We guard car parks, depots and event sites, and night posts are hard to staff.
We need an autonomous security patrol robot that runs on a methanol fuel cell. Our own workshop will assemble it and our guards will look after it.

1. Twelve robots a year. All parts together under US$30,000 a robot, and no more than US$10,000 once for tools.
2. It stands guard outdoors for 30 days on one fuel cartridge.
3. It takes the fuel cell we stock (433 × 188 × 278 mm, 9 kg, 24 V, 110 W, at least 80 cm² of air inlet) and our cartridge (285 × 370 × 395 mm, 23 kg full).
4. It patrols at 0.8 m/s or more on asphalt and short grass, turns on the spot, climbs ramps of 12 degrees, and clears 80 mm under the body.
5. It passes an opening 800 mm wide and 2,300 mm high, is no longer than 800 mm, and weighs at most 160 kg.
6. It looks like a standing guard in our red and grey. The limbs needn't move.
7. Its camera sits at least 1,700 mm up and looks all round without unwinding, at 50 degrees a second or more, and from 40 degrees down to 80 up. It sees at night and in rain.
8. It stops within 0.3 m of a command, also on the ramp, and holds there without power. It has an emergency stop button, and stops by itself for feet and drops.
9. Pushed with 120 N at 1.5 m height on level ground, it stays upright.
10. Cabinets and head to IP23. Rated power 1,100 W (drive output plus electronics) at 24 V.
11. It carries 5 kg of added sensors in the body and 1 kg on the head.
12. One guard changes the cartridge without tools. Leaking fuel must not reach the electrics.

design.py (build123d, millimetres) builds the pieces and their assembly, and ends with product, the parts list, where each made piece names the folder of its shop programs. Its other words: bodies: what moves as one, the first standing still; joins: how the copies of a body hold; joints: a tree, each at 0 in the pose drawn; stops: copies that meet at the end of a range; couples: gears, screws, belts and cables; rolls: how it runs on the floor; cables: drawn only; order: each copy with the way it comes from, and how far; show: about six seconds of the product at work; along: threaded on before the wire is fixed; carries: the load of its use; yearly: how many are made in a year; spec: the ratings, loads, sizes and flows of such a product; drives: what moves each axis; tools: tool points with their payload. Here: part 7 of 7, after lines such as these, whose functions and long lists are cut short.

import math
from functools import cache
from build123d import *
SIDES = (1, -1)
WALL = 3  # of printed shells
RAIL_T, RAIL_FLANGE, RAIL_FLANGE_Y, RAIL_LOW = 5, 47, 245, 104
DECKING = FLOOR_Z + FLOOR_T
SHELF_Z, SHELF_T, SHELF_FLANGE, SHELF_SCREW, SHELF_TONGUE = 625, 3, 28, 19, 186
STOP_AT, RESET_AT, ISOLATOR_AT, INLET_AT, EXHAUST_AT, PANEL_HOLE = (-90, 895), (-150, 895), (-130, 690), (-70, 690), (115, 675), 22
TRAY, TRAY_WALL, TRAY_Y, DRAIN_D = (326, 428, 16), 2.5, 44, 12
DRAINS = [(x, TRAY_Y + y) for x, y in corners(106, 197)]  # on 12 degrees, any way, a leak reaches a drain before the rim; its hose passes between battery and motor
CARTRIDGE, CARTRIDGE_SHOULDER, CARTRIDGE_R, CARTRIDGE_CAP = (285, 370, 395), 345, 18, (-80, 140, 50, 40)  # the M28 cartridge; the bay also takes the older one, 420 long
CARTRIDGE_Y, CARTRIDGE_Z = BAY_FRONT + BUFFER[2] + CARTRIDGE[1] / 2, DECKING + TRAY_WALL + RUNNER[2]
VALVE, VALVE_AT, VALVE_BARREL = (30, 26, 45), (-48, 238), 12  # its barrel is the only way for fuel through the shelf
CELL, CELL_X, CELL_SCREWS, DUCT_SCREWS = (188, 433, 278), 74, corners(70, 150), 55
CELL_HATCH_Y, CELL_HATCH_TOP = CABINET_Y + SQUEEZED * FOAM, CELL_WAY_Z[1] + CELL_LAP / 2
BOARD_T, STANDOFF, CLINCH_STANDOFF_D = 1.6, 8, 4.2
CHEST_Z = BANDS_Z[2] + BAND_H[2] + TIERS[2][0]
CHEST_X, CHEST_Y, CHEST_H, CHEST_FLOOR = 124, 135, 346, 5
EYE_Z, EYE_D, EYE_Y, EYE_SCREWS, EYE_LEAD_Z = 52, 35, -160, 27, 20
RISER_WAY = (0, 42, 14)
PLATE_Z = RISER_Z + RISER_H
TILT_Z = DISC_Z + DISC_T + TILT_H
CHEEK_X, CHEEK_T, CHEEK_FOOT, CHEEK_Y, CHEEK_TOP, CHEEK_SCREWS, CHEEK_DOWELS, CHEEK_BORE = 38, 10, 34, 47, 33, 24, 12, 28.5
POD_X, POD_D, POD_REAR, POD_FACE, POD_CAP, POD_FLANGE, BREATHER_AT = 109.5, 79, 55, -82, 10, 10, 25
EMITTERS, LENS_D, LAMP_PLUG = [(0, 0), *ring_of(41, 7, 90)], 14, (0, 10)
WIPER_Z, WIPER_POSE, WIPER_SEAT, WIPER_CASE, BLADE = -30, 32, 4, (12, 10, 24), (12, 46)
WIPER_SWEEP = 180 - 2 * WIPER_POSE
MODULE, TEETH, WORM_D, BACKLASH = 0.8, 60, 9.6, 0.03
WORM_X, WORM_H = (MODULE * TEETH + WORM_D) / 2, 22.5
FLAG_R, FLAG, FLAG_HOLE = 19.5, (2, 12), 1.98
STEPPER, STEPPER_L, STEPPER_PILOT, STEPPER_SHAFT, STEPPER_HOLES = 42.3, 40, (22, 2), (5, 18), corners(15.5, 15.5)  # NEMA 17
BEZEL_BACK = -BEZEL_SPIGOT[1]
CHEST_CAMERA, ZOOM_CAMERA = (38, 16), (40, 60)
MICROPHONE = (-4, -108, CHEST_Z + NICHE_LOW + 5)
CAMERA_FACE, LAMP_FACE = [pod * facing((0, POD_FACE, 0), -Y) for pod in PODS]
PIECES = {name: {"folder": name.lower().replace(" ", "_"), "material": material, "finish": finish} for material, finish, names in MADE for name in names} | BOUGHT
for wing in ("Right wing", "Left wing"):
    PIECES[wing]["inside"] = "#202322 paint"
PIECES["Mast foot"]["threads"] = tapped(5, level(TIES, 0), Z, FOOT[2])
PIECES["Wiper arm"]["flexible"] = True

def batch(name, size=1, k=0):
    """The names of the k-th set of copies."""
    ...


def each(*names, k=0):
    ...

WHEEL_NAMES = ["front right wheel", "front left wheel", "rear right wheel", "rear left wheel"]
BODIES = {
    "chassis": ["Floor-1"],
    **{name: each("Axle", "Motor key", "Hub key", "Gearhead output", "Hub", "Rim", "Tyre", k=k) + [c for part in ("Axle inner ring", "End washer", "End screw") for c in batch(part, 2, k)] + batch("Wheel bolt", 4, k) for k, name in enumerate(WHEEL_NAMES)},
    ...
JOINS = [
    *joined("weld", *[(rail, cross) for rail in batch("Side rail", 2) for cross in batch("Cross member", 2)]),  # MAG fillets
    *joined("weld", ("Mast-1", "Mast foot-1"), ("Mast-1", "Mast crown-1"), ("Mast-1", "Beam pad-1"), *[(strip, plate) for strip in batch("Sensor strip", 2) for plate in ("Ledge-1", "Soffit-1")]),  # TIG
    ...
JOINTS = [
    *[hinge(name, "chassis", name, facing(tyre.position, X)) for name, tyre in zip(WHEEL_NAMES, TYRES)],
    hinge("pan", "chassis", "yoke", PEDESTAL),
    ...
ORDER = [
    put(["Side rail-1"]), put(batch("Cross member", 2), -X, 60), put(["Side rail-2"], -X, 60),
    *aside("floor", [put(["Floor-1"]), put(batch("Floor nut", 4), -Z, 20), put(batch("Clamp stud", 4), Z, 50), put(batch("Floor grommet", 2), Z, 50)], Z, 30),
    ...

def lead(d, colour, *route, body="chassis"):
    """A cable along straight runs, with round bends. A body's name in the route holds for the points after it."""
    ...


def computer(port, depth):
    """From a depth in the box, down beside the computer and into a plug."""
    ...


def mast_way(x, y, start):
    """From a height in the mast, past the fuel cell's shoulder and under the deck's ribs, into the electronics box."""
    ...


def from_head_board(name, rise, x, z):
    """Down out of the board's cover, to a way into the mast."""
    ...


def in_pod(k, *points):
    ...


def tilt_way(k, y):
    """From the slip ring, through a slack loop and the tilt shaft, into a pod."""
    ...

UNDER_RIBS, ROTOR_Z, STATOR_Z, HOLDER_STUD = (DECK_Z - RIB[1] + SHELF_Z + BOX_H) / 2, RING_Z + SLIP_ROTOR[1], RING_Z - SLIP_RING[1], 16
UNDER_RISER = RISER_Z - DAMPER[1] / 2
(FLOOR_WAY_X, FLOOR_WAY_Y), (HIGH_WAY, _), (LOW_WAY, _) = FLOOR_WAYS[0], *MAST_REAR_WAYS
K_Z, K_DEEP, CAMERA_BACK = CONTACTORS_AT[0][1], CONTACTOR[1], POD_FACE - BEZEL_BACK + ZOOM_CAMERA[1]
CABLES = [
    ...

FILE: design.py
    lead(2.5, "#9a9c98", *[(-x, -85, CHEST_Z + 262) for x in (CHEST_X + WALL, 168)]),  # the tie of the left speaker's lead
    lead(2, "#3a2fd8", *[(x, y, CHEST_Z + z) for x, y, z in ((11, EYE_Y, 42), (11, -192, 42), (30, -198, 25), (38, -196, -42), (18, -196, -28), (13, -197, 25), (5, -192, 38), (5, -171, 38), (3, -171, EYE_LEAD_Z), (3, -70, EYE_LEAD_Z), (52, -60, 25), (52, 58, 36))],
         (7, 58, LOW_WAY + 4), *mast_way(4, -2, LOW_WAY + 4), *computer("camera", 76)),
    lead(3, "black", MICROPHONE, (0, -96, MICROPHONE[2] + 2), (7, -108, CHEST_Z + 160), (7, -65, CHEST_Z + 162), (-52, -62, CHEST_Z + 100), (-52, 60, LOW_WAY + 6), (-6, 60, LOW_WAY + 6), *mast_way(3, 7, LOW_WAY + 6), *computer("microphone", 78)),
    *[lead(4, "black", *from_head_board(name, rise, x, HIGH_WAY + z), (x, y, HIGH_WAY + z), (x, y, STATOR_Z)) for name, rise, x, y, z in (("ring", 28, 5, 0, 3), ("tilt motor", 34, 0, -7, -5))],
    lead(3, "black", *from_head_board("pan motor", 22, -5, HIGH_WAY + 3), (-2, 15, HIGH_WAY + 3), (-2, 15, UNDER_RISER), (-2, RISER_WAY[1], UNDER_RISER), (-6, RISER_WAY[1], PLATE_Z - WORM_H), (WORM_X - STEPPER / 2, RISER_WAY[1], PLATE_Z - WORM_H)),
    lead(2, "grey", *from_head_board("pan home", 16, 0, HIGH_WAY + 7), (2, 16, HIGH_WAY + 7), (2, 16, UNDER_RISER), (2, RISER_WAY[1], UNDER_RISER), (-3, RISER_WAY[1], 1800), (-FLAG_R, 28, PLATE_Z - 1.4), (-FLAG_R, 12.5, PLATE_Z - 1.4)),
    lead(3, "black", (-2.5, -2, ROTOR_Z), (-2.5, -2, 1892), (-2.5, WORM_X - STEPPER / 2, 1892), body="yoke"),
    lead(2, "grey", (-1, 3, ROTOR_Z), (-1, 3, 1878), (-28, -FLAG_R, 1895), (1.4 - CHEEK_X, -FLAG_R, 1915), (1.4 - CHEEK_X, -FLAG_R, TILT_Z - 12.5), body="yoke"),
    lead(3, "grey", *tilt_way(0, 1.6), *in_pod(0, (8, CAMERA_BACK, 0))),
    *[lead(2, colour, *tilt_way(1, s - 2), *in_pod(1, (1.25 * s, -25, LAMP_PLUG[1]), (1.25 * s, POD_FACE - BEZEL_BACK + BOARD_T + 8, LAMP_PLUG[1]))) for s, colour in zip(SIDES, ("red", "black"))],
    lead(2, "red", *in_pod(0, (0, -35, -ZOOM_CAMERA[0] / 2), (0, -35, WIPER_Z), (0, POD_FACE + WIPER_CASE[2] - WIPER_SEAT, WIPER_Z)), body="pods"),
    lead(5, "white", *[(x, y, SHELF_Z + 32) for x, y in ((VALVE_AT[0] + VALVE[0] / 2, VALVE_AT[1]), (30, VALVE_AT[1]), (30, CELL[1] / 2))]),  # fuel line, from the valve to the cell
    lead(5, "white", *[(*VALVE_AT, z) for z in (SHELF_Z - 12, 585)], *[(CARTRIDGE_CAP[0], CARTRIDGE_Y + CARTRIDGE_CAP[1] + CARTRIDGE_CAP[2] / 2 + y, 585) for y in (18, 0)]),  # and from the cartridge
    *[lead(10, "white", (x, y, DECKING + TRAY_WALL - 20), (x, y, RAIL_LOW)) for x, y in DRAINS],  # drain hoses
    lead(8, "white", (EXHAUST_AT[0], CELL[1] / 2, EXHAUST_AT[1]), (EXHAUST_AT[0], CELL_HATCH_Y + 10, EXHAUST_AT[1])),  # exhaust hose
]

product = {
    "name": "Fuel cell security robot",
    "yearly": 12,
    "pieces": PIECES,
    "bodies": BODIES,
    "joins": JOINS,
    "joints": JOINTS,
    "stops": [{"joint": "door", "at": 0, "between": ["Door-1", "Bay side-2"]}, {"joint": "stop button", "at": 5, "between": ["Stop button-1", "Stop switch-1"]},
              {"joint": "front stop button", "at": 5, "between": ["Stop button-2", "Stop switch-2"]},
              *[{"joint": "wiper", "at": end, "between": ["Wiper hub-1", pin]} for end, pin in zip((0, WIPER_SWEEP), batch("Wiper stop", 2))]],
    "couples": [{"follows": f"{axis} worm", "drive": axis, "ratio": -TEETH, "between": each("Worm", "Worm wheel", k=k)} for k, axis in enumerate(("pan", "tilt"))],
    "rolls": {"along": [0, -1, 0], "wheels": [[name, f"Tyre-{k + 1}"] for k, name in enumerate(WHEEL_NAMES)]},
    "drives": [
        *[{"joint": name, "by": each("Gearhead", "Gearhead output", k=k), "rated": 30, "peak": 60, "speed": 360, "brake": True} for k, name in enumerate(WHEEL_NAMES)],
        *[{"joint": axis, "by": each("Stepper", "Stepper shaft", k=k), "rated": 3, "peak": 5, "speed": speed} for k, (axis, speed) in enumerate((("pan", 60), ("tilt", 40)))],
        {"joint": "wiper", "by": each("Wiper motor", "Wiper shaft"), "rated": 0.1, "peak": 0.25, "speed": 300},
    ],
    "tools": [{"on": "Pod-1", "at": list(CAMERA_FACE.position), "payload_kg": 1}],
    "carries": [{"on": ["Shelf-1"], "newtons": 50}],  # added sensors
    "cables": CABLES,  # with the fuel line and the hoses; the ties that hold them to the frame are not drawn
    "order": ORDER,
    "show": [
        {"move": {"roll": 700, "pan": -60}, "seconds": 1.5}, {"move": {"pan": 70, "tilt": -30}, "seconds": 1.5}, {"move": {"tilt": 60, "wiper": 110}, "seconds": 1.5},
        {"move": {"roll": 0, "pan": 0, "tilt": 0, "wiper": 0}, "seconds": 1.5}, {"light": True, "seconds": 0.5},
    ],
    "spec": {"grams": 120000, "size": [711, 705, 2013], "volts": 24, "watts": 1100, "ip": 23},
}
